Children in our workshops write their own flying games and now steer them with keys. We want a hand-held wireless game controller in the shape of a high-wing toy light aircraft, which also rolls on a table.

1. The child steers by tilting the whole toy, 60° in roll and 45° in pitch each way. No cord.
2. It carries the board our games already use: BBC micro:bit version 1, 51.6 x 42 x 1.6 mm, five 4 mm rings, the outer pair 43.2 mm apart. Its light display must be seen from above in play. Its USB socket must be reachable without breaking a glued joint.
3. One game button within reach of the holding hand, a status light facing the player, and a switch that cuts the whole supply.
4. 3 V and 0.09 W, for 25 hours on one set of household cells.
5. Cells reachable only with a tool. The fastener must stay with its cover.
6. At most 450 mm span, 340 mm length, 120 mm height and 300 g with cells.
7. It stands and rolls on three wheels. The propeller spins at a finger's flick and clears the table by 5 mm.
8. It bears 50 N from a hand on the wing over the cabin, the display, the body behind the cabin, the button or the propeller's centre; 20 N at a wing tip; 30 N at the tips of the tail surfaces and on the side of a wheel.
9. It falls level from 850 mm. The cells stay in, and any damage is limited to replaceable parts.
10. Wheels and propeller can be changed with hand tools.
11. Indoor use. Five a year.
12. The maker is a small model and prototype shop with saws, router, laser, lathe, mill, sheet-metal tools, several kinds of printer, vacuum forming, paint booth and electronics bench. Moulders, foundries and catalogue suppliers are within reach.

**Design reasoning**

**What has to be strong, and what has to give**

Nothing here is driven. The board senses tilt, so roll and pitch are movements of the whole toy, and wheels and propeller turn freely. The hard cases are a child's hand and the floor. The worst lever is the wing tip, with 20 N far out from the cabin. The worst event is the 850 mm fall. I estimate 220 g, perhaps 250 g once frames and tail are built. At 250 g the fall brings 0.25 x 9.81 x 0.85 = 2.1 J.

The board sets the cabin. At 51.6 mm wide it needs 53 mm between the walls, and two 3 mm walls make 59 mm outside. It lies level under the wing, about 10 mm below the top surface, and shows through an opening closed by a 2 mm acrylic pane. At 60° of roll the line of sight from the display's edge, 8.5 mm off the middle, runs out by 4.5 x 1.73 = 7.8 mm to the pane, 1.4 mm in the acrylic and 5.2 mm in the wing, to 22.9 mm. An opening 31 mm wide would hide about half the display there. So it is 38 x 40 mm at the underside, and its sides slope outward to 46.7 mm at the top. Straight sides that far apart would leave about 1 mm of wood beside the ribs, where these leave 5.4 mm underneath.

At five a year I want no tooling. One way is to print the whole aircraft in nylon. A 3 mm wing with a 60 mm chord, propped 68.5 mm from the middle, would then bend roughly 65 mm at the tip under 20 N (modulus 1.7 GPa, 131.5 mm overhang). Birch plywood, taken at a cautious 9 GPa, bends roughly 12 mm. So flat things are laser-cut plywood, or acrylic for the panes, and solid shapes, among them the legs that must bend in a fall, are sintered PA12. The cabin sides also go on the router for glue rebates, pane seats and rounded edges, and the wing halves for the opening's sloping sides.

The wing spans 400 mm in two halves cut alike, one turned over before its side of the opening is sloped. The strut carries it at 45°. Outside the strut the moment is 20 x 131.5 = 2,630 Nmm on about 85 mm³, or 31 MPa, where plywood bears some 66 MPa along its face grain. With the 640 Nmm that reaches the ribs, the strut takes about (20 + 3,270 / 39) / sin 45° = 147 N; at 5 x 3 mm and 55 mm long it buckles near 330 N. The price of the opening is a seam with only 11 mm of wood in front and 9 mm behind, so a joiner and the pane are glued across it underneath. Taken as a beam over struts and walls, the wing passes on about 640 Nmm of a tip load to the ribs and 230 Nmm to the seam. The 20 mm of wood before and behind the opening has 30 mm³ and sees 21 MPa; the joiner alone would see 230 / 9 = 26 MPa.

The fin needs its grain upright. A 30 N push at its tip, 53 mm above the cone, puts 35 MPa into its 30 mm tab. Across the grain plywood bears about 11 MPa and would snap. The tailplane sees about 30 MPa where it leaves the cone.

**Getting at the board**

The USB socket is under the board's front edge, facing the nose. A hole for the cable would have to go through the windscreen. A wing that lifts off would put the tip's moment through a loose joint. I make the sloping rear panel the front of a drawer instead. Panel and tray are one PA12 piece, with the board on three bosses. The tray's underside is 64 mm above the table and the tail cone's top 63.5 mm, so the drawer slides 32 mm aft, lifts 3 mm over the fin's leading strip, and comes away.

Two plywood runners carry the tray, and their hooks hold the board's front edge. One M3 screw locks the drawer from below. It is reached through the battery hatch, so there is one way in and it needs a screwdriver. The screw is kept by an E-clip in a small post, and a spring throws it down once its thread is free. The hatch hooks over the floor with two tongues, and its own screw is kept by a clip too.

The board's screws clamp solder tags under three rings: ground, the game input and the status light. Nothing is soldered to the board.

**Supply and leads**

At 3 V and 30 mA, 25 hours take 0.75 Ah. A coin cell of about 0.22 Ah lasts 7 hours at best. Two AAA cells of 1.1 Ah last 36 hours; AA cells would also do, but weigh about twice as much. The AAA holder hangs under a shelf, well ahead of the main axles, which keeps weight on the nose wheel.

The red lead runs through a 0.25 A resettable fuse and a slide switch in the belly to a two-pin plug. The game button, a bought 7 mm panel switch in the right wall, has a three-pin plug, so the two can't be swapped. The leads are tied to the runners' rear ends and lie in loops that roll aft with the drawer. The 3 mm status light sits in the rear panel, facing the player.

**Legs, wheels and propeller**

If both main legs take the whole fall, each absorbs about 1 J. A plywood leg breaks at a strain of about 1% and can't give that far. In PA12, a 6 x 6 mm quarter ring bends fully at about 1.5 x 45 MPa x 36 mm³ / 31.6 mm = 77 N, and 1 J then takes about 13 mm of travel. I estimate 11% strain, where the nylon breaks at about 18%. The leg may stay bent, so it comes off from beneath with two screws into metal inserts in a gear frame. A 30 N side knock, 15 mm behind the axle, gives about 32 MPa at the leg's root, where the nylon yields at about 45.

Each main wheel has an 8.5 mm bore on an 8 mm nylon axle, keyed into the leg and drawn in by one screw. The nose wheel runs between two fairings glued to a 6 mm plywood leg. Its axle is a nylon sleeve on an M3 screw, which goes through both fairings into a lock nut; an axle glued between them would lock the wheel in for good. The leg is light and simple, but it doesn't yield and doesn't unscrew.

The propeller is 88 mm across and turns on a 4 mm shoulder screw 53.5 mm up. The spinner hides the screw's head and is glued by two tangs in the hub. To change the propeller one cuts the tangs and fits both pieces new.

**Building it**

The gear frame, with inserts, switch and fuse, goes on the floor. Shelf, runners, post and holder are built as a core with their bulkheads and formers, and set on it. The right wall follows. The leads are soldered and tied through the open left side, and then the left wall closes the cabin. Nose and tail cone go over their formers, then struts, wing, main legs and propeller. The drawer is plugged in and tested, fed through its USB socket, before it slides in. Cells and hatch come last. Later the cells are reached by the hatch, and the board by the drawer.

**Against the brief**

- Tilt, no cord: met. The board is fixed to the body and no cable leaves it.
- Board, USB: met. The socket is reached with the drawer out.
- Display seen from above in play: met at 60° of roll and at 45° of pitch, each by itself. In roll the line of sight needs 22.9 mm from the middle and has 23.3 mm. In pitch it runs out by 9.5 mm at most, and the opening leaves 10.7 mm. With both at their full angle it runs out by about 16 mm fore or aft, which hides some two of the five rows. That stays open: either the opening grows fore and aft, with the wood around it worked out anew, or the buyer says that no game needs both at once.
- Button, light, switch: met. The button sits 26 mm ahead of the tail cone that the hand holds, the light faces aft, and the switch breaks the only lead from the cells' plus.
- Supply: met by calculation, 36 hours.
- Cells behind a tool, fastener kept: met.
- Size: met, 400 x 306 x 105 mm with the propeller's play, against 450 x 340 x 120.
- Mass: 220 to 250 g by estimate, against 300; to be weighed.
- Standing and rolling: I estimate the centre of mass 18 mm ahead of the main axles; to be tested with cells in.
- Propeller: clears the table by just over 9 mm where 5 are asked, met. It has 0.3 mm of play round its screw and 0.5 mm along it, so it should turn freely; the flick is to be tried.
- Hand loads: wing, strut, tail surfaces and the main wheels' sides hold by the sums above. With 20 N at the wing tip the strut also pushes the cabin wall inward with about 104 N, which is to be tested. The nose leg sees 30 x 20 / 72 = 8 MPa from the side. Over the cabin wall the 50 N goes straight down through the wall and puts, at the wing's rear edge, up to 50 x (58 + 28) / 116 = 37 N on the nearer main leg, which begins to yield near 77 / 1.5 = 51 N. The display pane sees 50 x 49 / 4 / 31 = 20 MPa, which acrylic bears, at some 70. The squeeze on the tail cone, and 50 N on the wing's seam behind the opening, on the button's own stop and on the propeller's centre, are to be tested.
- Fall: missed at the nose leg, and otherwise to be tested. I estimate 24 to 52 MPa in the hatch as it catches the cells, against 66. The stiff nose leg is the weak spot: it lands together with the main wheels, gives no way, and is glued in. It must become a PA12 leg that is screwed in from beneath and bends within the 30 - 22 = 8 mm between its fairings and the nose. Its section has to be worked out for the fall, the side knock and the 50 x 60 / 96.5 = 31 N from a hand at the wing's front edge, and a propeller blade may then touch the floor.
- Changing parts: met for all wheels and the propeller, the latter with a new spinner and fresh glue. The nose wheel drops out from between its fairings, with its sleeve, once the screw is drawn.
- Five a year: met, with no moulds or dies.
- Indoor use: met. Painted plywood, nylon and PVA joints last in dry rooms.

A hairline joint also stays visible where the nose meets the cabin's sides.

One change isn't in the model that follows yet, and it holds up its release: the nose leg that bends. The view of the display at full roll and pitch together must also be settled before release.

design.py (build123d, millimetres) builds the pieces and their assembly, and ends with product, the parts list, where each made piece names the folder of its shop programs. Its other words: bodies: what moves as one, the first standing still; joins: how the copies of a body hold; joints: a tree, each at 0 in the pose drawn; rolls: how it runs on the floor; cables: drawn only; order: each copy with the way it comes from, and how far; show: about six seconds of the product at work; along: threaded on before the wire is fixed; yearly: how many are made in a year; spec: the ratings, loads, sizes and flows of such a product. Part 1 of 2:

FILE: design.py
"""A hand-held tilt controller in the shape of a high-wing light aircraft."""

import math

from build123d import *


# x runs toward the left wing tip, y aft from the wing's leading edge, z up from the table.

# Stock and fits
SHEET = 3
THICK_SHEET = 6
SPAN_GRAIN = 90  # angle from x of the face grain of hatch and battery shelf: it runs from one support to the other
PANE_T, DISPLAY_T = 1.5, 2
FIT = 0.1  # a side, round tabs and panes
PRINT_FIT = 0.15  # a side, where a printed piece mates
SLOT = SHEET + 2 * FIT  # for sheet up to 3.2; glue fills the play round thinner sheet
SLIDE = 0.3  # a side, round the drawer
GRIP = 0.04  # interference of a plug in its socket
LEAD_IN, BORE_LEAD_IN = 0.5, 0.3  # chamfers on tabs and on bores
M3, M3_CLEAR = 3, 3.4
INSERT_D, INSERT_L, BOSS_D = 4, 4, 8  # heat-set inserts M3

# Wing
HALF_SPAN = 200
CHORD = 60
TAPER_X, TAPER_R = 105, 200
TIP_FRONT, TIP_REAR, TIP_R = 5, 45, 3
WING_Z = 82  # underside
OPENING_W, OPENING_L, OPENING_Y, OPENING_R = 38, 40, 31, 3  # at the underside
OPENING_LAND, OPENING_LEAN = 0.5, 60  # upright foot of the opening's sides, and their angle from upright above it: the full roll
RIB_Y, RIB_TAB = 29, 30
RIB_L, RIB_SHOULDERS, RIB_H = 47, 42, 4
JOINER_W, JOINER_L, JOINER_Y = 40, 6, 4.5
DISPLAY_FRONT, DISPLAY_REAR = 3, 54
STRUT_Y, STRUT_W, STRUT_ANGLE = 9, 5, 45
STRUT_ROOT_Z = 43  # where its middle line meets the wall
STRUT_TAB = 5

# Cabin
HALF_W = 29.5
INNER = HALF_W - SHEET
FLOOR_Z = 30
FLOOR_TOP = FLOOR_Z + SHEET
CABIN_FRONT, CABIN_REAR = -24, 73
COWL_Z = 65
SCREEN_ANGLE, REAR_ANGLE = 37, 45
SCREEN_L = (WING_Z - COWL_Z) / math.sin(math.radians(SCREEN_ANGLE))
REAR_L = (WING_Z - COWL_Z) / math.sin(math.radians(REAR_ANGLE))
ROOF_FRONT = CABIN_FRONT + SCREEN_L * math.cos(math.radians(SCREEN_ANGLE))
ROOF_REAR = CABIN_REAR - REAR_L * math.cos(math.radians(REAR_ANGLE))
PILLAR_R, SILL_R = 3, 1
SCREEN_PANE_W, SCREEN_PANE_L, SCREEN_PANE_R, SCREEN_PANE_AT = 42, 21, 3, 14.5
FRONT_WINDOW = [(-1, 59.5), (-7, 61), (-13.5, 64.5), (3, 78)]
DOOR_WINDOW = [(5, 60), (31, 60), (31, 77), (7, 77)]
REAR_WINDOW = [(35.5, 60), (68, 60), (50, 76.5), (35.5, 76.5)]
WINDOWS, WINDOW_R = (FRONT_WINDOW, DOOR_WINDOW, REAR_WINDOW), 0.75
PANE_LEDGE = 1.2  # behind each pane
FINGER_L, FINGER_AT = 15, 11  # the rear panel's fingers, up the slope
FINGER_BEVEL = 2.5  # under each finger, so that it slides level out of its notch
NICK_L, NICK_DEPTH, NICK_H = 6, 2, 1.2  # for a fingernail, under the left finger
REAR_GAP, REAR_HEAD_GAP = 1.5, 0.5  # under and over the rear panel
LAMP_AT, LAMP_HOLE = 12, 3.2
BUTTON_Y, BUTTON_Z, BUTTON_HOLE = 47, 48, 7.2
REBATE, REBATE_W = 1, 4  # depth, and width of the cutter's track
REBATE_TOP = 58

# Cabin core
FRAME_TOP = 62
FRAME_TAB, FRAME_TAB_X = 6, 19  # into the floor
FRAME_WINDOW_W, FRAME_WINDOW_H, FRAME_WINDOW_Z = 40, 8, 41.5
CORNER_R = 2  # of lightening holes
GEAR_FRAME_FRONT, GEAR_FRAME_TOP = 52, 41
PEG_D, PEG_X = 3, 22.5  # of the gear frame, in the floor
POWER_WALL, POWER_ROOF, LEVER_PLAY = 2, 1, 0.5  # round the power switch
SHELF_Z, SHELF_W, SHELF_END, SHELF_TENON = 48.5, 26, 36, 10
SHELF_TOP = SHELF_Z + SHEET
RUNNER_X, RUNNER_END, RUNNER_TAB, RUNNER_TAB_YS = 6.5, 66, 5, (6, 29.5)
NUT_TRAP_H = 6.5  # in the runners, for the holder's nuts
TIE_Y, TIE_Z, TIE_BAR, TIE_WINDOW = 58, 56.5, 6, (4, 2.5)  # where the leads are tied to the runners
SHELF_TAIL_W = 2 * RUNNER_X + SHEET
HOOK_W, HOOK_GRIP, HOOK_ROOM, HOOK_MOUTH = 9, 2.5, 0.5, 0.8
TRAY_Z, TRAY_T, TRAY_FRONT = 64, 2, 29
TRAY_WINDOW, TRAY_WINDOW_Y = (9, 14), 57  # the indicator goes in through it
TRAY_TOP = TRAY_Z + TRAY_T
GUSSET_X, GUSSET_FRONT = 14, 58
INPUT_X, SEAT_WALL = -14, 1.5  # the button's socket on the tray
LOCK_Y, LOCK_SINK, LOCK_BOSS_TOP = 36, 6.5, 71.5  # the drawer's screw
POST_L, POST_EAR = 9, 4
SPRING_BORE, SPRING_SEAT_Z, LOCK_CLIP_Z = 4.8, 56, 57.2  # in the post
HATCH_W, HATCH_L, HATCH_Y, HATCH_R, HATCH_GAP = 36, 69, 16.5, 3, 0.4
HATCH_SCREW_Y = 46
TONGUE_X, TONGUE_L, TONGUE_LAP, TONGUE_TAB, TONGUE_TAB_Y = 9, 15, 2.5, 6, -10.5
LEDGE_L, LEDGE_T, LEDGE_BOSS_TOP = 11, 2, 42
CLIP_ROOM_D, CLIP_ROOM_H = 7.5, 1  # in the ledge
PAD_W, PAD_L, PAD_T = 18, 20, 5

# Nose: y, half width, bottom, top, lower and upper corner radius
NOSE_ROWS = [
    (CABIN_FRONT, HALF_W, FLOOR_Z, COWL_Z, SILL_R, PILLAR_R),
    (-32, HALF_W, 30.1, 64.7, 1.5, 3.2),
    (-40, 29.3, 30.7, 64.2, 2.8, 3.5),
    (-47, 29, 31.8, 63.5, 4.5, 3.8),
    (-53, 28.4, 33.6, 62.7, 6.2, 4.1),
    (-58, 27.4, 36, 62, 7.4, 4.3),
    (-62, 25.8, 39, 61.3, 7.8, 4.4),
    (-65, 23.2, 42.8, 60.2, 7.2, 4.4),
    (-66.5, 19, 47, 58.2, 5.5, 4),
]
NOSE_FRONT = NOSE_ROWS[-1][0]
NOSE_WALL, NOSE_FRONT_WALL = 1.6, 2.5
NOSE_BOSS_D, NOSE_BOSS_L, NOSE_KEEL_T = 12, 6, 2
NOSE_STEP_W, NOSE_STEP_L, NOSE_STEP_Z = 14, 20, 35  # the nose leg's seat

# Propeller
PROP_Z, PROP_POSE = 53.5, 4
PROP_D, PROP_HUB = 88, 11
BLADE = [(4, 2.6), (20, 3.8), (PROP_D / 2, 1.4)]  # radius, half chord
BLADE_TIP_R, BLADE_EDGE_R = 1, 0.6
BACKPLATE_D = 12
SPINNER_L, SPINNER_OGIVE, SPINNER_TIP = 11, 15, 1
SPINNER_SEAM = 0.4
SHOULDER_D, SHOULDER_L, SHOULDER_THREAD, SHOULDER_NECK, SHOULDER_HEAD = 4, 6, 7, 1.5, (7, 3)  # shoulder screw 4 x 6, M3
PROP_BORE, END_PLAY = SHOULDER_D + 2 * PRINT_FIT, 0.5
SPIGOT_D, SPIGOT_L, HEAD_ROOM = 9.2, 0.5, (7.6, 3.5)  # of the spinner
TANG_L, TANG_ROOM = 4, 0.3  # the spinner's two tangs in the hub, and room for glue under them
HUB_WEB = 2 * BLADE[0][1]  # stays solid from blade to blade
HUB_L = SHOULDER_L - END_PLAY + SPIGOT_L
M3_WASHER = (3.2, 7, 0.5)

# Tail: y, half width, bottom, top, lower and upper corner radius
CONE_ROOT = (CABIN_REAR, HALF_W, FLOOR_Z, 63.5, SILL_R, 4)
CONE_END = (205, 12, 38, 51.5, 4, 4.5)
CONE_END_R = 1.5
CONE_WALL, CONE_MOUTH, CONE_ROOM_END = 1.6, 4, 180
CONE_RIB_YS, CONE_RIB_H = (92, 111, 135), 3
TAILPLANE_Z = 43
TAILPLANE = [(0, 182), (15, 182), (56.5, 190), (56.5, 209), (17, 216.5), (11.5, CONE_END[0]), (0, CONE_END[0])]
TAIL_R = 1
FIN_START, FIN_KNEE, FIN_KNEE_R = 88, (161.5, 67), 22
FIN_TIP_Z, FIN_TIP_FRONT, FIN_TIP_REAR, FIN_LAND = 105, 198, 222, 0.8
FIN_TABS = [(122, 16, 55), (183, 30, 48), (193, 10, 41)]  # y, length, z of the end

# Landing gear
WHEEL_D = 20
WHEEL_BORE, WHEEL_PLAY = 8.5, 0.4
AXLE_Z = WHEEL_D / 2
MAIN_Y, NOSE_WHEEL_Y = 60, -36.5
LEG_R, LEG_W, LEG_CENTRE_X, LEG_EDGE_R = 28, 6, 27, 0.8
LEG_X = LEG_CENTRE_X + LEG_R
LEG_ROOT_W, LEG_SCREW_XS = 10, (11, 21)
FOOT_D, FOOT_SEAT_D, FOOT_X, SOCKET_FLOOR_X = 11, 6.2, 48, 52.5  # the boss and screw seat that hold the axle, behind the wheel
AXLE_END = (6, 3)
AXLE_D, AXLE_FLATS, FAIRING_TENON, AXLE_FLANGE = 8, 6, 2.7, (24, 10)
PILOT_D, PILOT_L, PILOT_POINT = 2.4, 7, 2
MAIN_GAP, NOSE_GAP = 6, THICK_SHEET
NOSE_SCREW_L = 18  # through both fairings, two washers and the lock nut
WHEEL_X = LEG_X + MAIN_GAP / 2
FOOT_FACE_X = WHEEL_X - SHEET / 2 - WHEEL_PLAY
WHEEL_WASHER = (8.4, 16, 1)
FAIRING_TOP, FAIRING_BOTTOM, FAIRING_CROWN, FAIRING_FRONT_R, FAIRING_REAR_R = 12, -5, 27, 6.5, 5
NOSE_LEG_FRONT, NOSE_LEG_REAR, NOSE_LEG_FOOT, NOSE_LEG_HOOK, ARCH_R = -36, -18, 8, 7, 11
NOSE_LEG_BROW = [(NOSE_LEG_FRONT, 25), (-46.5, 20), (-52.5, NOSE_LEG_FOOT)]

# Controller board, BBC micro:bit
BOARD_W, BOARD_L, BOARD_T, BOARD_R, BOARD_Y = 51.6, 42, 1.6, 3, 31
RING_XS, RING_Y, RING_D = (-21.6, -11.4, 0, 11.4, 21.6), 14.2, 4
MATRIX_PITCH, MATRIX_Y, MATRIX_LED = 4, 0.5, (0.9, 1.6, 0.6)
KEY_X, KEY_BODY, KEY_CAP = 20, (6, 6, 3.5), (3.5, 4.5)
SOCKET_X, SOCKET, PLUG = 19, (8, 6, 5.4), (5.8, 6.9, 4.4)  # JST PH, two pins
PLUG_IN, PLUG_PITCH, PLUG_KEY, SOCKET_PIN = 4.5, 2, 1.2, (0.5, 3.4, 0.5)
UNDER_BOARD = [  # x, y, width, length, height
    (0, -18.5, 7.5, 5.6, 2.7),  # USB micro-B socket
    (9.5, -14.5, 6, 6, 3.5),  # reset button
    (-15, -8, 6, 6, 0.9),  # processor with radio
    (13, -3, 5, 5, 0.9),  # USB interface
    (-19, 6, 2, 2, 1),  # accelerometer
    (-19, 1.5, 2, 2, 1),  # compass
]
BOSS_TOP = 73
TAG_HOLE, TAG_RING, TAG_T, TAG_REACH, TAG_W, TAG_EYE = 3.2, 5.5, 0.3, 10.5, 3, 1.4
BOARD_Z = BOSS_TOP + TAG_T  # underside
BOARD_FRONT = BOARD_Y - BOARD_L / 2
MOUNT_XS, MOUNT_Y = RING_XS[::2], BOARD_Y + RING_Y  # ground, ring 2 and ring 0

# Other bought parts
HOLDER_L, HOLDER_W, HOLDER_H, HOLDER_FLOOR, HOLDER_END, HOLDER_SIDE, HOLDER_Y = 52, 24.5, 12, 1.5, 1.5, 1.1, 6
CELL_D, CELL_L, CELL_PITCH, CELL_PIP = 10.3, 44.3, 11.5, (3.7, 1.2)  # IEC LR03
HOLDER_SCREWS = [(-CELL_PITCH / 2, -12), (CELL_PITCH / 2, 12)]
HOLDER_NUTS = [(-x, HOLDER_Y + y) for x, y in HOLDER_SCREWS]  # it hangs upside down under its shelf
HOLDER_HOLE, CONTACT_T, CONTACT_PIP, LEAD_X, LEAD_Z = 3.2, 0.4, 0.6, 8.25, 2.5
CONTACT_PLATE, EYELET_D, EYELET_HEAD_D, SPRING_D, SPRING_COILS = (8, 7), 2.5, 3.6, 6, 3
SWITCH_THREAD, SWITCH_PITCH, SWITCH_NECK, SWITCH_NUT_AF, SWITCH_NUT_T = 7, 0.75, 3, 10, 2
SWITCH_D, SWITCH_L, LUG_L, LUG_W, LUG_T, LUG_Y = 9.5, 11, 5, 2, 0.5, 2
SWITCH_WASHER = (7.2, 10, 0.5)  # its teeth are left off
SWITCH_SEAT = SHEET + SWITCH_WASHER[2]
CAP_D, CAP_L, STEM_D = 6, 4, 4
STEM_IN, BUTTON_TRAVEL = 5, 1.5
POWER_BODY, POWER_LEVER, POWER_TRAVEL = (12.7, 6.9, 8), (4, 3, 4), 4
POWER_PIN, POWER_PITCH = (1.2, 0.4, 3.2), 4.7
LAMP_D, LAMP_H, LAMP_FLANGE_D, LAMP_FLANGE_T, LAMP_LEAD, LAMP_PITCH = 3, 5.2, 3.8, 1, 4, 2.54
RESISTOR_D, RESISTOR_L, RESISTOR_SPAN, WIRE_D = 2.3, 6.3, 14, 0.6
FUSE_D, FUSE_T, FUSE_PITCH, FUSE_REACH, FUSE_LAP = 7.4, 3.1, 5.1, 8, 1
TIE_W, TIE_T, TIE_HEAD = 2.5, 1, (3.6, 5, 4.7)
PAN_HEAD, SUNK_HEAD = (5.6, 2.4), (5.6, 1.3)  # ISO 7045 and DIN 965, M3
SUNK_SCREW_L, NUT_AF, NUT_H = 10, 5.5, 2.4
NECK_D, LOCK_SCREW_L, LOCK_THREAD, HATCH_SCREW_L, HATCH_THREAD = 2.2, 25, 5, 12, 4  # captive screws
CLIP_BORE, CLIP_D, CLIP_T, CLIP_GAP = 2.3, 6, 0.6, 1.9  # DIN 6799
EJECTOR_WIRE, EJECTOR_D, EJECTOR_COILS, EJECTOR_FREE = 0.35, 4.2, 12, 22
EJECTOR_L = SPRING_SEAT_Z - SHELF_Z
TAPPING_D, TAPPING_L, TAPPING_POINT = 2.9, 13, 2.3
LOCK_NUT_H, LOCK_NUT_CROWN, SPRING_WASHER = 4, (5.2, 4.4), (3.1, 6.2, 0.8)  # ISO 10511 and DIN 127, M3
LEAD_D = 1.4  # stranded 26 AWG

BASE = (Align.CENTER, Align.CENTER, Align.MIN)
HANGING = (Align.CENTER, Align.CENTER, Align.MAX)
STANDING = (Align.CENTER, Align.MIN)
AFTWARD = (Align.CENTER, Align.MIN, Align.MIN)
SIDES = (-1, 1)  # right, left


def both(*points):
    """Each point and its mirror image across the middle."""
    return [(side * p[0], *p[1:]) for p in points for side in (-1, 1)]


def up_slope(start, angle, run):
    return (start[0] + run * math.cos(math.radians(angle)), start[1] + run * math.sin(math.radians(angle)))


def tab(width, length=SHEET):
    """Stands on the x axis, with a lead-in on both outer corners."""
    with BuildSketch() as outline:
        Rectangle(width, length, align=STANDING)
        chamfer(outline.vertices().group_by(Axis.Y)[-1], LEAD_IN)
    return outline.sketch


def under(z, y=0, x=0):
    """A plane from which holes go upward."""
    return Plane((x, y, z), z_dir=(0, 0, -1))


SCREEN = Location((0, CABIN_FRONT, COWL_Z), (SCREEN_ANGLE, 0, 0)) * Location((0, 0, -SHEET))
REAR_SLOPE = Location((0, CABIN_REAR, COWL_Z), (-REAR_ANGLE, 0, 180)) * Location((0, 0, -SHEET))


# ---------------------------------------------------------------- Wing

STRUT_WING_X = HALF_W + (WING_Z - STRUT_ROOT_Z) / math.tan(math.radians(STRUT_ANGLE))
RIB_X = INNER + REBATE - SHEET / 2


def make_left_wing_half():
    with BuildPart() as wing:
        with BuildSketch() as plan:
            Polygon((0, 0), (TAPER_X, 0), (HALF_SPAN, TIP_FRONT), (HALF_SPAN, TIP_REAR), (TAPER_X, CHORD), (0, CHORD), align=None)
            fillet(plan.vertices().group_by(Axis.X)[1], TAPER_R)
            fillet(plan.vertices().group_by(Axis.X)[-1], TIP_R)
            with Locations((0, OPENING_Y)):
                RectangleRounded(OPENING_W, OPENING_L, OPENING_R, mode=Mode.SUBTRACT)
            with Locations((RIB_X, RIB_Y)):
                Rectangle(SLOT, RIB_TAB + 2 * FIT, mode=Mode.SUBTRACT)
            with Locations((STRUT_WING_X, STRUT_Y)):
                Rectangle(STRUT_TAB + 2 * FIT, SLOT, mode=Mode.SUBTRACT)
        extrude(amount=SHEET)
        with BuildSketch(station(OPENING_Y)):  # the opening's side slopes outward, so that the display shows at full roll
            Polygon((0, OPENING_LAND), (OPENING_W / 2, OPENING_LAND),
                    (OPENING_W / 2 + (SHEET - OPENING_LAND) * math.tan(math.radians(OPENING_LEAN)), SHEET), (0, SHEET), align=None)
        extrude(amount=OPENING_L / 2 - OPENING_R, both=True, mode=Mode.SUBTRACT)
    return wing.part


def make_right_wing_half():
    with BuildPart() as half:
        add(mirror(make_left_wing_half(), Plane.YZ, mode=Mode.PRIVATE))
    return half.part


def make_wing_rib():
    """Its tab goes through the wing, its shoulders bear the wing, and its ears the display pane."""
    with BuildPart() as rib:
        with BuildSketch():
            add(tab(RIB_TAB))
            Rectangle(RIB_SHOULDERS, RIB_H - FIT, align=(Align.CENTER, Align.MAX))
            with Locations((0, -DISPLAY_T)):
                Rectangle(RIB_L, RIB_H - DISPLAY_T - FIT, align=(Align.CENTER, Align.MAX))
        extrude(amount=SHEET)
    return rib.part


def make_wing_joiner():
    with BuildPart() as joiner:
        Box(JOINER_W, JOINER_L, SHEET, align=BASE)
    return joiner.part


def make_display_pane():
    """Notched for both ribs, which place it, and for the joiner, which it places."""
    with BuildPart() as pane:
        with BuildSketch():
            with Locations((0, DISPLAY_FRONT)):
                RectangleRounded(2 * (INNER - FIT), DISPLAY_REAR - DISPLAY_FRONT, CORNER_R, align=STANDING)
            with Locations(both((RIB_X, RIB_Y))):
                Rectangle(SLOT, RIB_SHOULDERS + 2 * FIT, mode=Mode.SUBTRACT)
            with Locations((0, JOINER_Y)):
                Rectangle(JOINER_W + 2 * FIT, JOINER_L + 2 * FIT, mode=Mode.SUBTRACT)
        extrude(amount=DISPLAY_T)
    return pane.part


def make_strut():
    rise = STRUT_W / 2 / math.cos(math.radians(STRUT_ANGLE))
    run = STRUT_W / 2 / math.sin(math.radians(STRUT_ANGLE))
    with BuildPart() as strut:
        with BuildSketch():
            Polygon((HALF_W, STRUT_ROOT_Z - rise), (STRUT_WING_X + run, WING_Z), (STRUT_WING_X - run, WING_Z), (HALF_W, STRUT_ROOT_Z + rise), align=None)
            with Locations((HALF_W, STRUT_ROOT_Z)):
                add(tab(STRUT_TAB), rotation=90)
            with Locations((STRUT_WING_X, WING_Z)):
                add(tab(STRUT_TAB))
        extrude(amount=SHEET)
    return strut.part


# ---------------------------------------------------------------- Cabin skin

# Middle lines of the rebates for the floor, both bulkheads and the wing rib
REBATE_IN = SHEET - REBATE_W / 2
FRAME_REBATE = [(CABIN_FRONT + REBATE_IN, REBATE_TOP), (CABIN_FRONT + REBATE_IN, FLOOR_Z + REBATE_IN), (CABIN_REAR - REBATE_IN, FLOOR_Z + REBATE_IN), (CABIN_REAR - REBATE_IN, REBATE_TOP)]
RIB_REBATE = [(RIB_Y + way * (RIB_L / 2 + FIT), WING_Z - RIB_H + REBATE_W / 2) for way in (-1, 1)]


def on_rear_slope(run, depth=0):
    """y and z of a point so far up the rear slope, and so deep under its face."""
    return up_slope(up_slope((CABIN_REAR, COWL_Z), 180 - REAR_ANGLE, run), 270 - REAR_ANGLE, depth)


def rear_run(z):
    """How far up the rear slope the panel's inner face reaches that height."""
    return (z - on_rear_slope(0, SHEET)[1]) / math.sin(math.radians(REAR_ANGLE))


FINGER_FOOT, FINGER_HEAD = FINGER_AT - FINGER_L / 2, FINGER_AT + FINGER_L / 2
NOTCH_Z = on_rear_slope(FINGER_FOOT, SHEET - FINGER_BEVEL)[1] - SLIDE
DRAWER_HALF = INNER - SLIDE


def window(corners, inset=0):
    with BuildSketch() as outline:
        Polygon(*corners, align=None)
        if inset:
            offset(amount=-inset, kind=Kind.INTERSECTION)
        if inset < WINDOW_R:
            fillet(outline.vertices(), WINDOW_R - inset)
    return outline.sketch


def side_blank(button):
    """The flat outline of a cabin side."""
    with BuildSketch() as blank:
        Polygon((CABIN_FRONT, FLOOR_Z), (CABIN_REAR, FLOOR_Z), (CABIN_REAR, COWL_Z), (ROOF_REAR, WING_Z), (ROOF_FRONT, WING_Z), (CABIN_FRONT, COWL_Z), align=None)
        for corners in WINDOWS:
            add(window(corners, PANE_LEDGE), mode=Mode.SUBTRACT)
        Polygon(on_rear_slope(rear_run(NOTCH_Z), SHEET), (CABIN_REAR + SHEET, NOTCH_Z), on_rear_slope(FINGER_HEAD + SLIDE, -SHEET), on_rear_slope(FINGER_HEAD + SLIDE, SHEET),
                align=None, mode=Mode.SUBTRACT)
        with Locations((STRUT_Y, STRUT_ROOT_Z)):
            Rectangle(SLOT, STRUT_TAB + 2 * FIT, mode=Mode.SUBTRACT)
        with Locations((MAIN_Y, FLOOR_Z)):
            Rectangle(LEG_W + 2 * PRINT_FIT, 2 * LEG_W, mode=Mode.SUBTRACT)
        if button:
            with Locations((BUTTON_Y, BUTTON_Z)):
                Circle(BUTTON_HOLE / 2, mode=Mode.SUBTRACT)
    return blank.sketch


def round_over(start, angle, radius):
    """What a round-over takes off a sheet's top edge, which runs through start at that angle with the sheet on its left."""
    along, inward = up_slope((0, 0), angle, 1), up_slope((0, 0), angle + 90, 1)
    with BuildPart() as waste:
        with BuildSketch(Plane((*start, SHEET), x_dir=(*inward, 0), z_dir=(*along, 0))):
            Rectangle(2 * radius, 2 * radius)
            with Locations((radius, -radius)):
                Circle(radius, mode=Mode.SUBTRACT)
        extrude(amount=CABIN_REAR - CABIN_FRONT, both=True)
    return waste.part


# Start, angle, length and radius of the edges that are rounded
SIDE_EDGES = [
    ((CABIN_REAR, COWL_Z), 180 - REAR_ANGLE, REAR_L, PILLAR_R),
    ((ROOF_FRONT, WING_Z), 180 + SCREEN_ANGLE, SCREEN_L, PILLAR_R),
    ((CABIN_FRONT, FLOOR_Z), 0, CABIN_REAR - CABIN_FRONT, SILL_R),
]


def cabin_side(button):
    """A side with its outer face up: rebates beneath; seats for the panes, and rounded pillars and sill above."""
    with BuildPart() as side:
        extrude(side_blank(button), amount=SHEET, dir=(0, 0, 1))
        with BuildSketch():
            for a, b in [*zip(FRAME_REBATE, FRAME_REBATE[1:]), RIB_REBATE]:
                SlotCenterPoint(((a[0] + b[0]) / 2, (a[1] + b[1]) / 2), b, REBATE_W)
        extrude(amount=REBATE, mode=Mode.SUBTRACT)
        with BuildSketch(Plane.XY.offset(SHEET)):
            add([window(corners) for corners in WINDOWS])
        extrude(amount=-PANE_T, mode=Mode.SUBTRACT)
        for start, angle, _, radius in SIDE_EDGES:
            add(round_over(start, angle, radius), mode=Mode.SUBTRACT)
    return side.part


def make_left_side():
    return cabin_side(button=False)


def make_right_side():
    with BuildPart() as side:
        add(mirror(cabin_side(button=True), Plane.XY.offset(SHEET / 2), mode=Mode.PRIVATE))
    return side.part


def side_pane(corners):
    with BuildPart() as pane:
        extrude(window(corners, FIT), amount=PANE_T, dir=(0, 0, 1))
    return pane.part


def make_front_pane():
    return side_pane(FRONT_WINDOW)


def make_door_pane():
    return side_pane(DOOR_WINDOW)


def make_rear_pane():
    return side_pane(REAR_WINDOW)


def make_windscreen_pane():
    with BuildPart() as pane:
        with BuildSketch():
            RectangleRounded(SCREEN_PANE_W - 2 * PRINT_FIT, SCREEN_PANE_L - 2 * PRINT_FIT, SCREEN_PANE_R - PRINT_FIT)
        extrude(amount=PANE_T)
    return pane.part


def rear_panel():
    """The front of the drawer that carries the controller board."""
    with BuildPart() as panel:
        with BuildSketch():
            with Locations((0, REAR_GAP)):
                Rectangle(2 * DRAWER_HALF, REAR_L - REAR_GAP - REAR_HEAD_GAP, align=STANDING)
            with Locations((0, FINGER_AT)):
                Rectangle(2 * HALF_W, FINGER_L)
            with Locations((0, LAMP_AT)):
                Circle(LAMP_HOLE / 2, mode=Mode.SUBTRACT)
        extrude(amount=SHEET)
        for side in SIDES:
            with BuildSketch(Plane.YZ.offset(side * DRAWER_HALF)):
                Polygon((FINGER_FOOT, 0), (FINGER_FOOT + FINGER_BEVEL, 0), (FINGER_FOOT, FINGER_BEVEL), align=None)
            extrude(amount=side * 2 * SHEET, mode=Mode.SUBTRACT)
            add(round_over((side * HALF_W, FINGER_AT), side * 90, PILLAR_R), mode=Mode.SUBTRACT)
        with Locations((-HALF_W, FINGER_AT + FINGER_BEVEL / 2)):
            Box(2 * NICK_DEPTH, NICK_L, NICK_H, align=BASE, mode=Mode.SUBTRACT)
    return panel.part


# ---------------------------------------------------------------- Cabin core


def leg_root(play=0):
    """The plan of the left leg's root."""
    inner, outer = LEG_SCREW_XS
    with BuildSketch() as plan:
        with Locations(((inner + outer) / 2, 0)):
            SlotCenterToCenter(outer - inner, LEG_ROOT_W + 2 * play)
        with Locations((outer, 0)):
            Rectangle((HALF_W if play else LEG_CENTRE_X) - outer, LEG_W + 2 * play, align=(Align.MIN, Align.CENTER))
    return plan.sketch


def make_floor():
    with BuildPart() as floor:
        with BuildSketch():
            with Locations((0, CABIN_FRONT)):
                Rectangle(2 * (INNER + REBATE), CABIN_REAR - CABIN_FRONT, align=STANDING)
            with Locations((0, HATCH_Y)):
                RectangleRounded(HATCH_W, HATCH_L, HATCH_R, mode=Mode.SUBTRACT)
            with Locations(both((FRAME_TAB_X, CABIN_FRONT), (FRAME_TAB_X, CABIN_REAR))):
                Rectangle(FRAME_TAB + 2 * FIT, 2 * SHEET, mode=Mode.SUBTRACT)
            with Locations(both((PEG_X, HATCH_SCREW_Y))):
                Circle(PEG_D / 2 + PRINT_FIT, mode=Mode.SUBTRACT)
            with Locations((0, MAIN_Y)):
                Rectangle(POWER_LEVER[1] + 2 * LEVER_PLAY, POWER_LEVER[0] + POWER_TRAVEL + 2 * LEVER_PLAY, mode=Mode.SUBTRACT)
                for turn in (0, 180):
                    add(leg_root(PRINT_FIT), rotation=turn, mode=Mode.SUBTRACT)
        extrude(amount=SHEET)
    return floor.part


def frame_openings():
    """The mortise for the shelf's tenon and the lightening hole that bulkheads and formers share."""
    with BuildSketch() as openings:
        with Locations((0, SHELF_Z + SHEET / 2)):
            Rectangle(SHELF_TENON + 2 * FIT, SLOT)
        with Locations((0, FRAME_WINDOW_Z)):
            RectangleRounded(FRAME_WINDOW_W, FRAME_WINDOW_H, CORNER_R)
    return openings.sketch


def make_bulkhead():
    with BuildPart() as bulkhead:
        with BuildSketch():
            with Locations((0, FLOOR_TOP)):
                Rectangle(2 * (INNER - FIT), FRAME_TOP - FLOOR_TOP, align=STANDING)
                Rectangle(2 * (INNER + REBATE), REBATE_TOP - FLOOR_TOP, align=STANDING)
            with Locations(both((FRAME_TAB_X, FLOOR_TOP))):
                add(tab(FRAME_TAB), rotation=180)
            add(frame_openings(), mode=Mode.SUBTRACT)
        extrude(amount=SHEET)
    return bulkhead.part


def make_gear_frame():
    """Pegged to the floor. Both legs are screwed to it, the power switch lies in it, and its ledge takes the hatch's screw."""
    width = 2 * (INNER - PRINT_FIT)
    length, across, height = POWER_BODY
    with BuildPart() as frame:
        with Locations((0, GEAR_FRAME_FRONT, FLOOR_TOP)):
            Box(width, CABIN_REAR - SHEET - PRINT_FIT - GEAR_FRAME_FRONT, GEAR_FRAME_TOP - FLOOR_TOP, align=AFTWARD)
            Box(width, LEDGE_L, LEDGE_T, align=(Align.CENTER, Align.MAX, Align.MIN))
        with Locations(both((PEG_X, HATCH_SCREW_Y, FLOOR_TOP))):
            Cylinder(PEG_D / 2, SHEET - SLIDE, align=HANGING)
        chamfer(frame.edges().group_by(Axis.Z)[0], LEAD_IN)
        with Locations((0, HATCH_SCREW_Y, FLOOR_TOP)):
            Cylinder(LEDGE_L / 2 - LEAD_IN, LEDGE_BOSS_TOP - FLOOR_TOP, align=BASE)
            Cylinder(CLIP_ROOM_D / 2, CLIP_ROOM_H, align=BASE, mode=Mode.SUBTRACT)
        with Locations(under(FLOOR_TOP + CLIP_ROOM_H, HATCH_SCREW_Y)):
            CounterSinkHole(M3_CLEAR / 2, LOCK_SINK / 2, counter_sink_angle=90)
        with Locations((0, HATCH_SCREW_Y, LEDGE_BOSS_TOP)):
            Hole(INSERT_D / 2, INSERT_L)
        with Locations((0, MAIN_Y, FLOOR_TOP)):
            Box(across + 2 * POWER_WALL, length + 2 * POWER_WALL, height + PRINT_FIT + POWER_ROOF, align=BASE)
            Box(across + 2 * PRINT_FIT, length + 2 * PRINT_FIT, height + PRINT_FIT, align=BASE, mode=Mode.SUBTRACT)
            Box(across / 2, length + 2 * PRINT_FIT, 2 * height, align=BASE, mode=Mode.SUBTRACT)
        with Locations(both((HALF_W, MAIN_Y, FLOOR_Z))):
            Box(2 * (HALF_W - LEG_SCREW_XS[0] + PRINT_FIT) + LEG_ROOT_W, LEG_ROOT_W + 2 * PRINT_FIT, LEG_W, align=BASE, mode=Mode.SUBTRACT)
        with Locations(both(*[(x, MAIN_Y, GEAR_FRAME_TOP) for x in LEG_SCREW_XS])):
            Hole(INSERT_D / 2)
    return frame.part


def make_battery_shelf():
    """Its tenons run along the face grain through both bulkheads, into the nose former and the cone former."""
    with BuildPart() as shelf:
        with BuildSketch():
            with Locations((0, CABIN_FRONT + SHEET)):
                Rectangle(SHELF_W, SHELF_END - CABIN_FRONT - SHEET, align=STANDING)
                Rectangle(SHELF_TAIL_W, CABIN_REAR - CABIN_FRONT - 2 * SHEET, align=STANDING)
                add(tab(SHELF_TENON, 2 * SHEET), rotation=180)
            with Locations((0, CABIN_REAR - SHEET)):
                add(tab(SHELF_TENON, 2 * SHEET))
            with Locations(HOLDER_NUTS):
                Circle(M3_CLEAR / 2, mode=Mode.SUBTRACT)
            with Locations(both(*[(RUNNER_X, y) for y in RUNNER_TAB_YS])):
                Rectangle(SLOT, RUNNER_TAB + 2 * FIT, mode=Mode.SUBTRACT)
            with Locations((0, LOCK_Y)):
                Circle(SPRING_BORE / 2, mode=Mode.SUBTRACT)
        extrude(amount=SHEET)
    return shelf.part


def make_tray_runner():
    """A web on the shelf. The tray slides on its top edge, its hook takes the board's front edge, and a notch keeps one of the holder's nuts from turning."""
    mouth, notch = BOARD_FRONT + HOOK_GRIP, BOARD_T + 4 * FIT
    front, top = CABIN_FRONT + SHEET, BOARD_Z + BOARD_T + SHEET
    with BuildPart() as runner:
        with BuildSketch() as outline:
            Polygon((front, SHELF_TOP), (RUNNER_END, SHELF_TOP), (RUNNER_END, TRAY_Z), (mouth, TRAY_Z), (mouth, top), (mouth - HOOK_W, top),
                    (mouth - HOOK_W, FRAME_TOP), (front, FRAME_TOP), align=None)
            with Locations((BOARD_FRONT - HOOK_ROOM, BOARD_Z + BOARD_T / 2)):
                Rectangle(HOOK_W, notch, align=(Align.MIN, Align.CENTER), mode=Mode.SUBTRACT)
            lead_ins = [(RUNNER_END, TRAY_Z), *[(mouth, BOARD_Z + (BOARD_T + way * notch) / 2) for way in (-1, 1)]]
            chamfer([outline.vertices().sort_by_distance((*corner, 0))[0] for corner in lead_ins], HOOK_MOUTH)
            with Locations([(y, SHELF_TOP) for _, y in HOLDER_NUTS]):
                Rectangle(NUT_AF + 2 * FIT, 2 * NUT_TRAP_H, mode=Mode.SUBTRACT)
            with Locations((LOCK_Y, TRAY_Z)):
                Rectangle(POST_EAR + 2 * PRINT_FIT, 2 * (POST_EAR + PRINT_FIT), mode=Mode.SUBTRACT)
            with Locations([(TIE_Y, TIE_Z + way * (TIE_BAR + TIE_WINDOW[1]) / 2) for way in (-1, 1)]):
                Rectangle(*TIE_WINDOW, mode=Mode.SUBTRACT)
            with Locations([(y, SHELF_TOP) for y in RUNNER_TAB_YS]):
                add(tab(RUNNER_TAB), rotation=180)
        extrude(amount=SHEET)
    return runner.part


def make_tray_post():
    """Takes the clamp of the drawer's screw from shelf to tray, guides the screw, and houses its spring and clip; its ears lie in the runners."""
    with BuildPart() as post:
        with Locations((0, 0, TRAY_Z)):
            Box(2 * (RUNNER_X - PRINT_FIT) - SHEET, POST_L, TRAY_Z - SHELF_TOP, align=HANGING)
            chamfer(post.edges().group_by(Axis.Z)[0], LEAD_IN)
            Box(SHELF_TAIL_W, POST_EAR, POST_EAR, align=HANGING)
        with Locations(under(SHELF_TOP)):
            CounterBoreHole(M3_CLEAR / 2, SPRING_BORE / 2, SPRING_SEAT_Z - SHELF_TOP)
        with BuildSketch(Plane.XY.offset(LOCK_CLIP_Z)):
            SlotCenterPoint((0, POST_L / 2), (0, POST_L), CLIP_D + 2 * SLIDE)
        extrude(amount=CLIP_T + SLIDE, mode=Mode.SUBTRACT)
    return post.part


def make_ejector_spring():
    """Throws the drawer's screw 9.4 clear once its thread is free: 3.2 N when the screw is tight, 1.1 N when it hangs on its clip."""
    with BuildPart() as spring:
        Cylinder(EJECTOR_D / 2, EJECTOR_L, align=BASE)
        Hole(EJECTOR_D / 2 - EJECTOR_WIRE)
    return spring.part


def make_board_tray():
    """The drawer, in one piece with the rear panel. Nothing stands out beneath it, so that it passes over the tail cone."""
    foot, knee = on_rear_slope(REAR_GAP, SHEET / 2), on_rear_slope(rear_run(TRAY_TOP), SHEET)
    head = (GUSSET_FRONT, TRAY_TOP + (knee[0] - GUSSET_FRONT) * math.tan(math.radians(REAR_ANGLE)))
    with BuildPart() as tray:
        with BuildSketch(Plane.XY.offset(TRAY_Z)) as plan:
            with Locations((0, TRAY_FRONT)):
                Rectangle(2 * DRAWER_HALF, foot[0] - TRAY_FRONT, align=STANDING)
            fillet(plan.vertices().group_by(Axis.Y)[0], CORNER_R)
            with Locations((0, TRAY_WINDOW_Y)):
                RectangleRounded(*TRAY_WINDOW, CORNER_R, mode=Mode.SUBTRACT)
        extrude(amount=TRAY_T)
        add(REAR_SLOPE * rear_panel())
        split(bisect_by=Plane.XY.offset(TRAY_Z))
        with BuildSketch(*[Plane.YZ.offset(side * GUSSET_X) for side in SIDES]):
            Polygon((GUSSET_FRONT, TRAY_TOP), (knee[0] + REBATE, TRAY_TOP), (GUSSET_FRONT, head[1] + REBATE), align=None)
        extrude(amount=TRAY_T / 2, both=True)
        with Locations((INPUT_X, TRAY_FRONT, TRAY_TOP)):
            Box(socket_width(3) + 2 * SEAT_WALL, SOCKET[1] + SEAT_WALL, SEAT_WALL, align=AFTWARD)
            Box(socket_width(3) + 2 * PRINT_FIT, SOCKET[1], SEAT_WALL, align=AFTWARD, mode=Mode.SUBTRACT)
        for place in [*[(x, MOUNT_Y, BOSS_TOP) for x in MOUNT_XS], (0, LOCK_Y, LOCK_BOSS_TOP)]:
            with Locations(place):
                Cylinder(BOSS_D / 2, place[2] - TRAY_TOP, align=HANGING)
                CounterBoreHole(M3_CLEAR / 2, INSERT_D / 2, INSERT_L)
        with Locations(under(TRAY_Z, LOCK_Y)):
            CounterSinkHole(M3_CLEAR / 2, LOCK_SINK / 2, TRAY_T, counter_sink_angle=90)
    return tray.part


def hatch_blank():
    with BuildSketch() as blank:
        with Locations((0, HATCH_Y)):
            RectangleRounded(HATCH_W - 2 * HATCH_GAP, HATCH_L - 2 * HATCH_GAP, HATCH_R - HATCH_GAP)
        with Locations(both((TONGUE_X, TONGUE_TAB_Y))):
            Rectangle(SLOT, TONGUE_TAB + 2 * FIT, mode=Mode.SUBTRACT)
    return blank.sketch


def make_hatch():
    """Catches the cells in a fall, with its face grain running from the tongues to the screw."""
    with BuildPart() as hatch:
        extrude(hatch_blank(), amount=SHEET)
        with Locations(under(0, HATCH_SCREW_Y)):
            CounterSinkHole(M3_CLEAR / 2, SUNK_HEAD[0] / 2, counter_sink_angle=90)
    return hatch.part


def make_hatch_tongue():
    """Stands in a slot of the hatch, and hooks over the floor."""
    with BuildPart() as tongue:
        with BuildSketch() as outline:
            with Locations((HATCH_Y - HATCH_L / 2 - TONGUE_LAP, 0)):
                Rectangle(TONGUE_L, SHEET, align=Align.MIN)
            chamfer(outline.vertices().group_by(Axis.X)[0], LEAD_IN)
            with Locations((TONGUE_TAB_Y, 0)):
                add(tab(TONGUE_TAB), rotation=180)
        extrude(amount=SHEET)
    return tongue.part


def make_cell_pad():
    with BuildPart() as pad:
        with BuildSketch():
            RectangleRounded(PAD_W, PAD_L, CORNER_R)
        extrude(amount=PAD_T)
    return pad.part


# ---------------------------------------------------------------- Nose and propeller


def station(y):
    """The cross plane at y; its normal points forward."""
    return Plane.XZ.offset(-y)


def section(y, half, bottom, top, lower_r, upper_r):
    with BuildSketch(station(y)) as outline:
        with Locations((0, bottom)):
            Rectangle(2 * half, top - bottom, align=STANDING)
        fillet(outline.vertices().group_by(Axis.Y)[0], lower_r)
        fillet(outline.vertices().group_by(Axis.Y)[-1], upper_r)
    return outline.sketch


def inside(y, half, bottom, top, lower_r, upper_r, wall):
    """The row of the room behind a wall."""
    return y, half - wall, bottom + wall, top - wall, max(lower_r - wall, TAIL_R), max(upper_r - wall, TAIL_R)


def nose_room():
    """What is hollow: all but the skin, the boss for the propeller's nut, the keel under it, and the nose leg's step."""
    share = (NOSE_FRONT + NOSE_FRONT_WALL - CABIN_FRONT) / (NOSE_ROWS[-2][0] - CABIN_FRONT)
    with BuildPart() as room:
        loft([section(*inside(CABIN_FRONT + share * (y - CABIN_FRONT), *row, NOSE_WALL)) for y, *row in NOSE_ROWS[:-1]])
        with Locations(Plane((0, NOSE_FRONT, PROP_Z), z_dir=(0, 1, 0))):
            Cylinder(NOSE_BOSS_D / 2, NOSE_BOSS_L, align=BASE, mode=Mode.SUBTRACT)
        with Locations((0, CABIN_FRONT - NOSE_STEP_L, FLOOR_Z)):
            Box(NOSE_STEP_W, NOSE_STEP_L, NOSE_STEP_Z - FLOOR_Z, align=AFTWARD, mode=Mode.SUBTRACT)
        with BuildSketch(Plane.YZ):
            Polygon((NOSE_FRONT, FLOOR_Z), (CABIN_FRONT - NOSE_STEP_L, FLOOR_Z), (CABIN_FRONT - NOSE_STEP_L, NOSE_STEP_Z),
                    (NOSE_FRONT + NOSE_BOSS_L, PROP_Z - NUT_AF), (NOSE_FRONT, PROP_Z), align=None)
        extrude(amount=NOSE_KEEL_T / 2, both=True, mode=Mode.SUBTRACT)
    return room.part


def windscreen_frame():
    """Rises from the cowl's top wall, between the cabin's sides."""
    head = up_slope((CABIN_FRONT, COWL_Z), SCREEN_ANGLE, SCREEN_L)
    back = up_slope(head, SCREEN_ANGLE - 90, SHEET)
    sill = COWL_Z - NOSE_WALL
    with BuildPart() as frame:
        with BuildSketch(Plane.YZ):
            Polygon((CABIN_FRONT, sill), (back[0] - (back[1] - sill) / math.tan(math.radians(SCREEN_ANGLE)), sill), back, head, (CABIN_FRONT, COWL_Z), align=None)
        extrude(amount=INNER - PRINT_FIT, both=True)
        for inset, depth in ((0, PANE_T), (PANE_LEDGE, SHEET)):
            with BuildSketch(Plane(SCREEN).offset(SHEET)):
                with Locations((0, SCREEN_PANE_AT)):
                    RectangleRounded(SCREEN_PANE_W - 2 * inset, SCREEN_PANE_L - 2 * inset, SCREEN_PANE_R - inset)
            extrude(amount=-depth, mode=Mode.SUBTRACT)
    return frame.part


def make_nose():
    with BuildPart() as nose:
        loft([section(*row) for row in NOSE_ROWS])
        add(nose_room(), mode=Mode.SUBTRACT)
        add(windscreen_frame())
        with BuildSketch(station(CABIN_FRONT)):  # notch for the nose leg
            with Locations((0, FLOOR_Z)):
                Rectangle(THICK_SHEET + 2 * PRINT_FIT, 2 * (NOSE_STEP_Z + SHEET - FLOOR_Z))
        extrude(amount=CABIN_FRONT - NOSE_LEG_FRONT + PRINT_FIT, mode=Mode.SUBTRACT)
        with BuildSketch(station(NOSE_FRONT + NOSE_FRONT_WALL)):  # pocket for the propeller's nut
            with Locations((0, PROP_Z)):
                RegularPolygon(NUT_AF / 2 + PRINT_FIT, 6, major_radius=False)
        extrude(amount=-NOSE_BOSS_L, mode=Mode.SUBTRACT)
        with Locations(Plane((0, NOSE_FRONT, PROP_Z), z_dir=(0, -1, 0))):
            Hole(M3_CLEAR / 2, NOSE_BOSS_L)
    return nose.part


def make_nose_former():
    # Spigot for the nose; it straddles the nose leg
    _, half, bottom, top, _, radius = inside(*NOSE_ROWS[0], NOSE_WALL + PRINT_FIT)
    with BuildPart() as former:
        with BuildSketch():
            with Locations((0, (bottom + top) / 2)):
                RectangleRounded(2 * half, top - bottom, radius)
            add(frame_openings(), mode=Mode.SUBTRACT)
            with Locations((0, bottom)):
                Rectangle(FRAME_WINDOW_W, 2 * (FRAME_WINDOW_Z - bottom), mode=Mode.SUBTRACT)
        extrude(amount=SHEET)
    return former.part


def tang_plan(outside, bore, web):
    """Two arcs of a ring, one on each side of the blades."""
    with BuildSketch() as plan:
        Circle(outside / 2)
        Circle(bore / 2, mode=Mode.SUBTRACT)
        Rectangle(outside, web, mode=Mode.SUBTRACT)
    return plan.sketch


def make_propeller():
    """Nylon, in one piece with its backplate. A blade that is struck bends back onto the nose, and the spinner takes the blow."""
    with BuildPart() as propeller:
        with BuildSketch(Plane.XY.offset(HUB_L)) as outline:
            with BuildLine():
                edge = ThreePointArc(*BLADE)
                Line(edge @ 1, (BLADE[-1][0], -BLADE[-1][1]))
                Line(edge @ 0, (BLADE[0][0], -BLADE[0][1]))
                mirror(edge, Plane.XZ)
            make_face()
            fillet(outline.vertices().group_by(Axis.X)[-1], BLADE_TIP_R)
        extrude(amount=SHEET, dir=(0, 0, -1))
        fillet(propeller.edges().filter_by(Plane.XY).filter_by(lambda edge: edge.center().X > PROP_HUB / 2), BLADE_EDGE_R)
        mirror(about=Plane.YZ)
        Cylinder(PROP_HUB / 2, HUB_L, align=BASE)
        Cylinder(BACKPLATE_D / 2, HUB_L - SHEET, align=BASE)
        with Locations((0, 0, HUB_L)):
            Hole(SPIGOT_D / 2 + FIT, SPIGOT_L)
        with Locations((0, 0, HUB_L - SPIGOT_L)):
            CounterSinkHole(PROP_BORE / 2, PROP_BORE / 2 + BORE_LEAD_IN, counter_sink_angle=90)
        with BuildSketch(Plane.XY.offset(HUB_L - SPIGOT_L)):  # slots for the spinner's tangs
            add(tang_plan(SPIGOT_D + 2 * FIT, HEAD_ROOM[0] - 4 * FIT, HUB_WEB))
        extrude(amount=-TANG_L - TANG_ROOM, mode=Mode.SUBTRACT)
    return propeller.part


def make_spinner():
    """Covers the screw's head, which is greased first. Its two tangs are glued into the hub, and are cut through to change the propeller."""
    bore, depth = HEAD_ROOM
    with BuildPart() as spinner:
        with BuildSketch(Plane.XZ):
            with BuildLine():
                RadiusArc((PROP_HUB / 2, SPINNER_SEAM), (SPINNER_TIP / 2, SPINNER_L), -SPINNER_OGIVE)
                Polyline((SPINNER_TIP / 2, SPINNER_L), (0, SPINNER_L), (0, depth), (bore / 2, depth), (bore / 2, -SPIGOT_L), (SPIGOT_D / 2, -SPIGOT_L), (SPIGOT_D / 2, 0),
                         (PROP_HUB / 2 - SPINNER_SEAM, 0), (PROP_HUB / 2, SPINNER_SEAM))
            make_face()
        revolve(axis=Axis.Z)
        with BuildSketch(Plane.XY.offset(-SPIGOT_L)):  # tangs
            add(tang_plan(SPIGOT_D, bore, HUB_WEB + 2 * PRINT_FIT))
        extrude(amount=-TANG_L)
        chamfer(spinner.edges().filter_by(GeomType.CIRCLE).group_by(Axis.Z)[0].group_by(SortBy.RADIUS)[-1], BORE_LEAD_IN)
    return spinner.part


# ---------------------------------------------------------------- Tail


def cone_at(y):
    """Half width, bottom, top and corner radii of the tail cone at y."""
    share = (y - CONE_ROOT[0]) / (CONE_END[0] - CONE_ROOT[0])
    return [a + (b - a) * share for a, b in zip(CONE_ROOT[1:], CONE_END[1:])]


def room_at(y, wall=CONE_WALL):
    """The row of the room inside the cone; its mouth is parallel, to take the former."""
    return inside(y, *cone_at(max(y, CABIN_REAR + CONE_MOUTH)), wall)

def cone_room():
    """What is hollow: all but the skin, the ribs under the hand's grip, and the solid end."""
    with BuildPart() as room:
        loft([section(*room_at(y)) for y in (CABIN_REAR, CABIN_REAR + CONE_MOUTH, CONE_ROOM_END)], ruled=True)
        for y in CONE_RIB_YS:
            extrude(section(y, *CONE_ROOT[1:]), amount=CONE_WALL, mode=Mode.SUBTRACT)
            extrude(section(*room_at(y, CONE_WALL + CONE_RIB_H)), amount=CONE_WALL)
    return room.part


def make_tail_cone():
    with BuildPart() as cone:
        loft([section(*CONE_ROOT), section(*CONE_END)], ruled=True)
        fillet(cone.faces().sort_by(Axis.Y)[-1].edges(), CONE_END_R)
        add(cone_room(), mode=Mode.SUBTRACT)
        for y, length, end in FIN_TABS:  # mortises for the fin
            with Locations((0, y, end - SLIDE)):
                Box(SHEET + 2 * PRINT_FIT, length + 2 * PRINT_FIT, WING_Z, align=BASE, mode=Mode.SUBTRACT)
        with Locations((0, TAILPLANE[0][1] - PRINT_FIT, TAILPLANE_Z - PRINT_FIT)):  # slot for the tailplane
            Box(2 * HALF_W, CHORD, SHEET + 2 * PRINT_FIT, align=AFTWARD, mode=Mode.SUBTRACT)
    return cone.part


def make_cone_former():
    # Spigot for the tail cone
    _, half, bottom, top, _, radius = room_at(CABIN_REAR, CONE_WALL + PRINT_FIT)
    with BuildPart() as former:
        with BuildSketch():
            with Locations((0, (bottom + top) / 2)):
                RectangleRounded(2 * half, top - bottom, radius)
            add(frame_openings(), mode=Mode.SUBTRACT)
        extrude(amount=SHEET)
    return former.part


def make_tailplane():
    y, length, _ = FIN_TABS[-1]
    half = TAILPLANE[1:-1]
    with BuildPart() as tailplane:
        with BuildSketch() as plan:
            Polygon(*half, *[(-u, v) for u, v in reversed(half)], align=None)
            fillet(plan.vertices().filter_by(lambda v: abs(v.X) > half[0][0]), TAIL_R)
            with Locations((0, y)):
                Rectangle(SLOT, length + 2 * FIT, mode=Mode.SUBTRACT)
        extrude(amount=SHEET)
    return tailplane.part


def make_fin():
    root = [(y, cone_at(y)[2]) for y in (FIN_START, CONE_END[0])]
    with BuildPart() as fin:
        with BuildSketch() as outline:
            Polygon(*root, (FIN_TIP_REAR, FIN_TIP_Z), (FIN_TIP_FRONT, FIN_TIP_Z), FIN_KNEE, (FIN_START, root[0][1] + FIN_LAND), align=None)
            fillet(outline.vertices().group_by(Axis.Y)[-1], TAIL_R)
            fillet(outline.vertices().sort_by_distance((*FIN_KNEE, 0))[0], FIN_KNEE_R)
            for y, length, end in FIN_TABS:
                top = cone_at(y - length / 2)[2] + FIN_LAND
                with Locations((y, top)):
                    add(tab(length, top - end), rotation=180)
        extrude(amount=SHEET)
    return fin.part


# ---------------------------------------------------------------- Landing gear


def on_axle(x):
    return Plane((x, 0, AXLE_Z), x_dir=(0, 1, 0), z_dir=(1, 0, 0))


def axle_key(play=0):
    """The axle's two flats, which keep the fairing level."""
    with BuildSketch() as key:
        Circle(AXLE_D / 2 + play)
        Rectangle(2 * AXLE_D, AXLE_FLATS + 2 * play, mode=Mode.INTERSECT)
    return key.sketch


def make_main_leg():
    """Nylon, so that it bends in a fall; it comes off from beneath with two screws."""
    with BuildPart() as leg:
        with BuildSketch(Plane.XZ):
            with Locations((LEG_CENTRE_X, FLOOR_Z + LEG_W - LEG_R)):
                Circle(LEG_R)
                Circle(LEG_R - LEG_W, mode=Mode.SUBTRACT)
                Rectangle(LEG_R, LEG_R, align=Align.MIN, mode=Mode.INTERSECT)
        extrude(amount=LEG_W / 2, both=True)
        fillet(leg.edges().filter_by(GeomType.CIRCLE), LEG_EDGE_R)
        with BuildSketch(Plane.XY.offset(FLOOR_Z)):
            add(leg_root())
        extrude(amount=LEG_W)
        with Locations([under(FLOOR_Z, x=x) for x in LEG_SCREW_XS]):
            CounterSinkHole(M3_CLEAR / 2, SUNK_HEAD[0] / 2, LEG_W, counter_sink_angle=90)
        with Locations(on_axle(SOCKET_FLOOR_X)):
            Cone(FOOT_SEAT_D / 2, FOOT_D / 2, SOCKET_FLOOR_X - FOOT_X, align=HANGING)
            Cylinder(FOOT_D / 2, FOOT_FACE_X - SOCKET_FLOOR_X, align=BASE)
            Hole(M3_CLEAR / 2)
        with BuildSketch(on_axle(SOCKET_FLOOR_X)):
            add(axle_key(PRINT_FIT))
        extrude(amount=FOOT_FACE_X - SOCKET_FLOOR_X, mode=Mode.SUBTRACT)
    return leg.part


def make_nose_leg():
    # Hooks over the step in the nose and bears under the floor
    with BuildPart() as leg:
        with BuildSketch():
            with BuildLine():
                ThreePointArc(*NOSE_LEG_BROW)
                Polyline(
                    NOSE_LEG_BROW[-1], (NOSE_LEG_REAR, NOSE_LEG_FOOT), (NOSE_LEG_REAR, FLOOR_Z), (CABIN_FRONT, FLOOR_Z), (CABIN_FRONT, NOSE_STEP_Z + SHEET),
                    (NOSE_LEG_FRONT - NOSE_LEG_HOOK, NOSE_STEP_Z + SHEET), (NOSE_LEG_FRONT - NOSE_LEG_HOOK, NOSE_STEP_Z), (NOSE_LEG_FRONT, NOSE_STEP_Z), NOSE_LEG_BROW[0])
            make_face()
            with Locations((NOSE_WHEEL_Y, AXLE_Z)):
                Circle(ARCH_R, mode=Mode.SUBTRACT)
        extrude(amount=THICK_SHEET)
    return leg.part


def fairing_blank():
    """The outline that main and nose fairings share."""
    with BuildSketch() as outline:
        with Locations((0, FAIRING_TOP - FAIRING_CROWN)):
            Circle(FAIRING_CROWN)
        split(bisect_by=Plane.XZ.offset(-FAIRING_BOTTOM), keep=Keep.BOTTOM)
        fillet(outline.vertices().sort_by(Axis.X)[0], FAIRING_FRONT_R)
        fillet(outline.vertices().sort_by(Axis.X)[-1], FAIRING_REAR_R)
    return outline.sketch


def make_fairing():
    with BuildPart() as fairing:
        with BuildSketch():
            add(fairing_blank())
            Rectangle(*[size + 2 * PRINT_FIT for size in AXLE_END], mode=Mode.SUBTRACT)
        extrude(amount=SHEET)
    return fairing.part


def make_nose_fairing():
    """Bored for the screw that holds the nose axle."""
    with BuildPart() as fairing:
        with BuildSketch():
            add(fairing_blank())
            Circle(M3_CLEAR / 2, mode=Mode.SUBTRACT)
        extrude(amount=SHEET)
    return fairing.part


def make_wheel():
    with BuildPart() as wheel:
        Cylinder(WHEEL_D / 2, SHEET, align=BASE)
        Hole(WHEEL_BORE / 2)
    return wheel.part


def make_main_axle():
    """Keyed and screwed into the leg's foot. Its flange keeps the wheel on, and the fairing is glued flat on the flange."""
    journal = FOOT_FACE_X + WHEEL_PLAY / 2 - SOCKET_FLOOR_X
    flange = WHEEL_X + SHEET / 2 + WHEEL_PLAY - SOCKET_FLOOR_X
    face = LEG_X + MAIN_GAP - SOCKET_FLOOR_X
    with BuildPart() as axle:
        extrude(axle_key(), amount=journal, dir=(0, 0, 1))
        chamfer(axle.edges().group_by(Axis.Z)[0], LEAD_IN)
        with Locations((0, 0, journal)):
            Cylinder(AXLE_D / 2, flange - journal, align=BASE)
        with BuildSketch(Plane.XY.offset(flange)):
            SlotOverall(*AXLE_FLANGE)
        extrude(amount=face - flange)
        with Locations((0, 0, face)):
            Box(*AXLE_END, FAIRING_TENON, align=BASE)
        chamfer(axle.edges().group_by(Axis.Z)[-1], BORE_LEAD_IN)
        with Locations(under(0)):
            CounterSinkHole(PILOT_D / 2, PILOT_D / 2 + BORE_LEAD_IN, PILOT_L, counter_sink_angle=90)
        with Locations((0, 0, PILOT_L)):
            Cone(PILOT_D / 2, PILOT_D / 4, PILOT_POINT, align=BASE, mode=Mode.SUBTRACT)
    return axle.part


def make_nose_axle():
    """A sleeve on the screw through both fairings, sanded to the leg's thickness."""
    with BuildPart() as axle:
        Cylinder(AXLE_D / 2, NOSE_GAP)
        chamfer(axle.edges().filter_by(GeomType.CIRCLE), BORE_LEAD_IN)
        Hole(M3_CLEAR / 2)
    return axle.part


# ---------------------------------------------------------------- Bought parts


def make_washer(bore, outside, thickness):
    with BuildPart() as washer:
        Cylinder(outside / 2, thickness, align=BASE)
        Hole(bore / 2)
    return washer.part


def make_spring_washer():
    with BuildPart() as washer:
        add(make_washer(*SPRING_WASHER))
        Box(SPRING_WASHER[1], 0.4, SPRING_WASHER[2], align=(Align.MIN, Align.CENTER, Align.MIN), mode=Mode.SUBTRACT)
    return washer.part


def cross_recess():
    with BuildPart() as recess:
        for turn in (0, 90):
            Box(2.8, 0.7, 1.2, rotation=(0, 0, turn), align=HANGING)
    return recess.part


def pan_head():
    d, h = PAN_HEAD
    with BuildPart() as head:
        Cylinder(d / 2, h, align=BASE)
        fillet(head.edges().sort_by(Axis.Z)[-1], 1.3)
        with Locations((0, 0, h)):
            add(cross_recess(), mode=Mode.SUBTRACT)
    return head.part


def sunk_head():
    d, h = SUNK_HEAD
    with BuildPart() as head:
        Cone(M3 / 2, d / 2, h, align=HANGING)
        add(cross_recess(), mode=Mode.SUBTRACT)
    return head.part
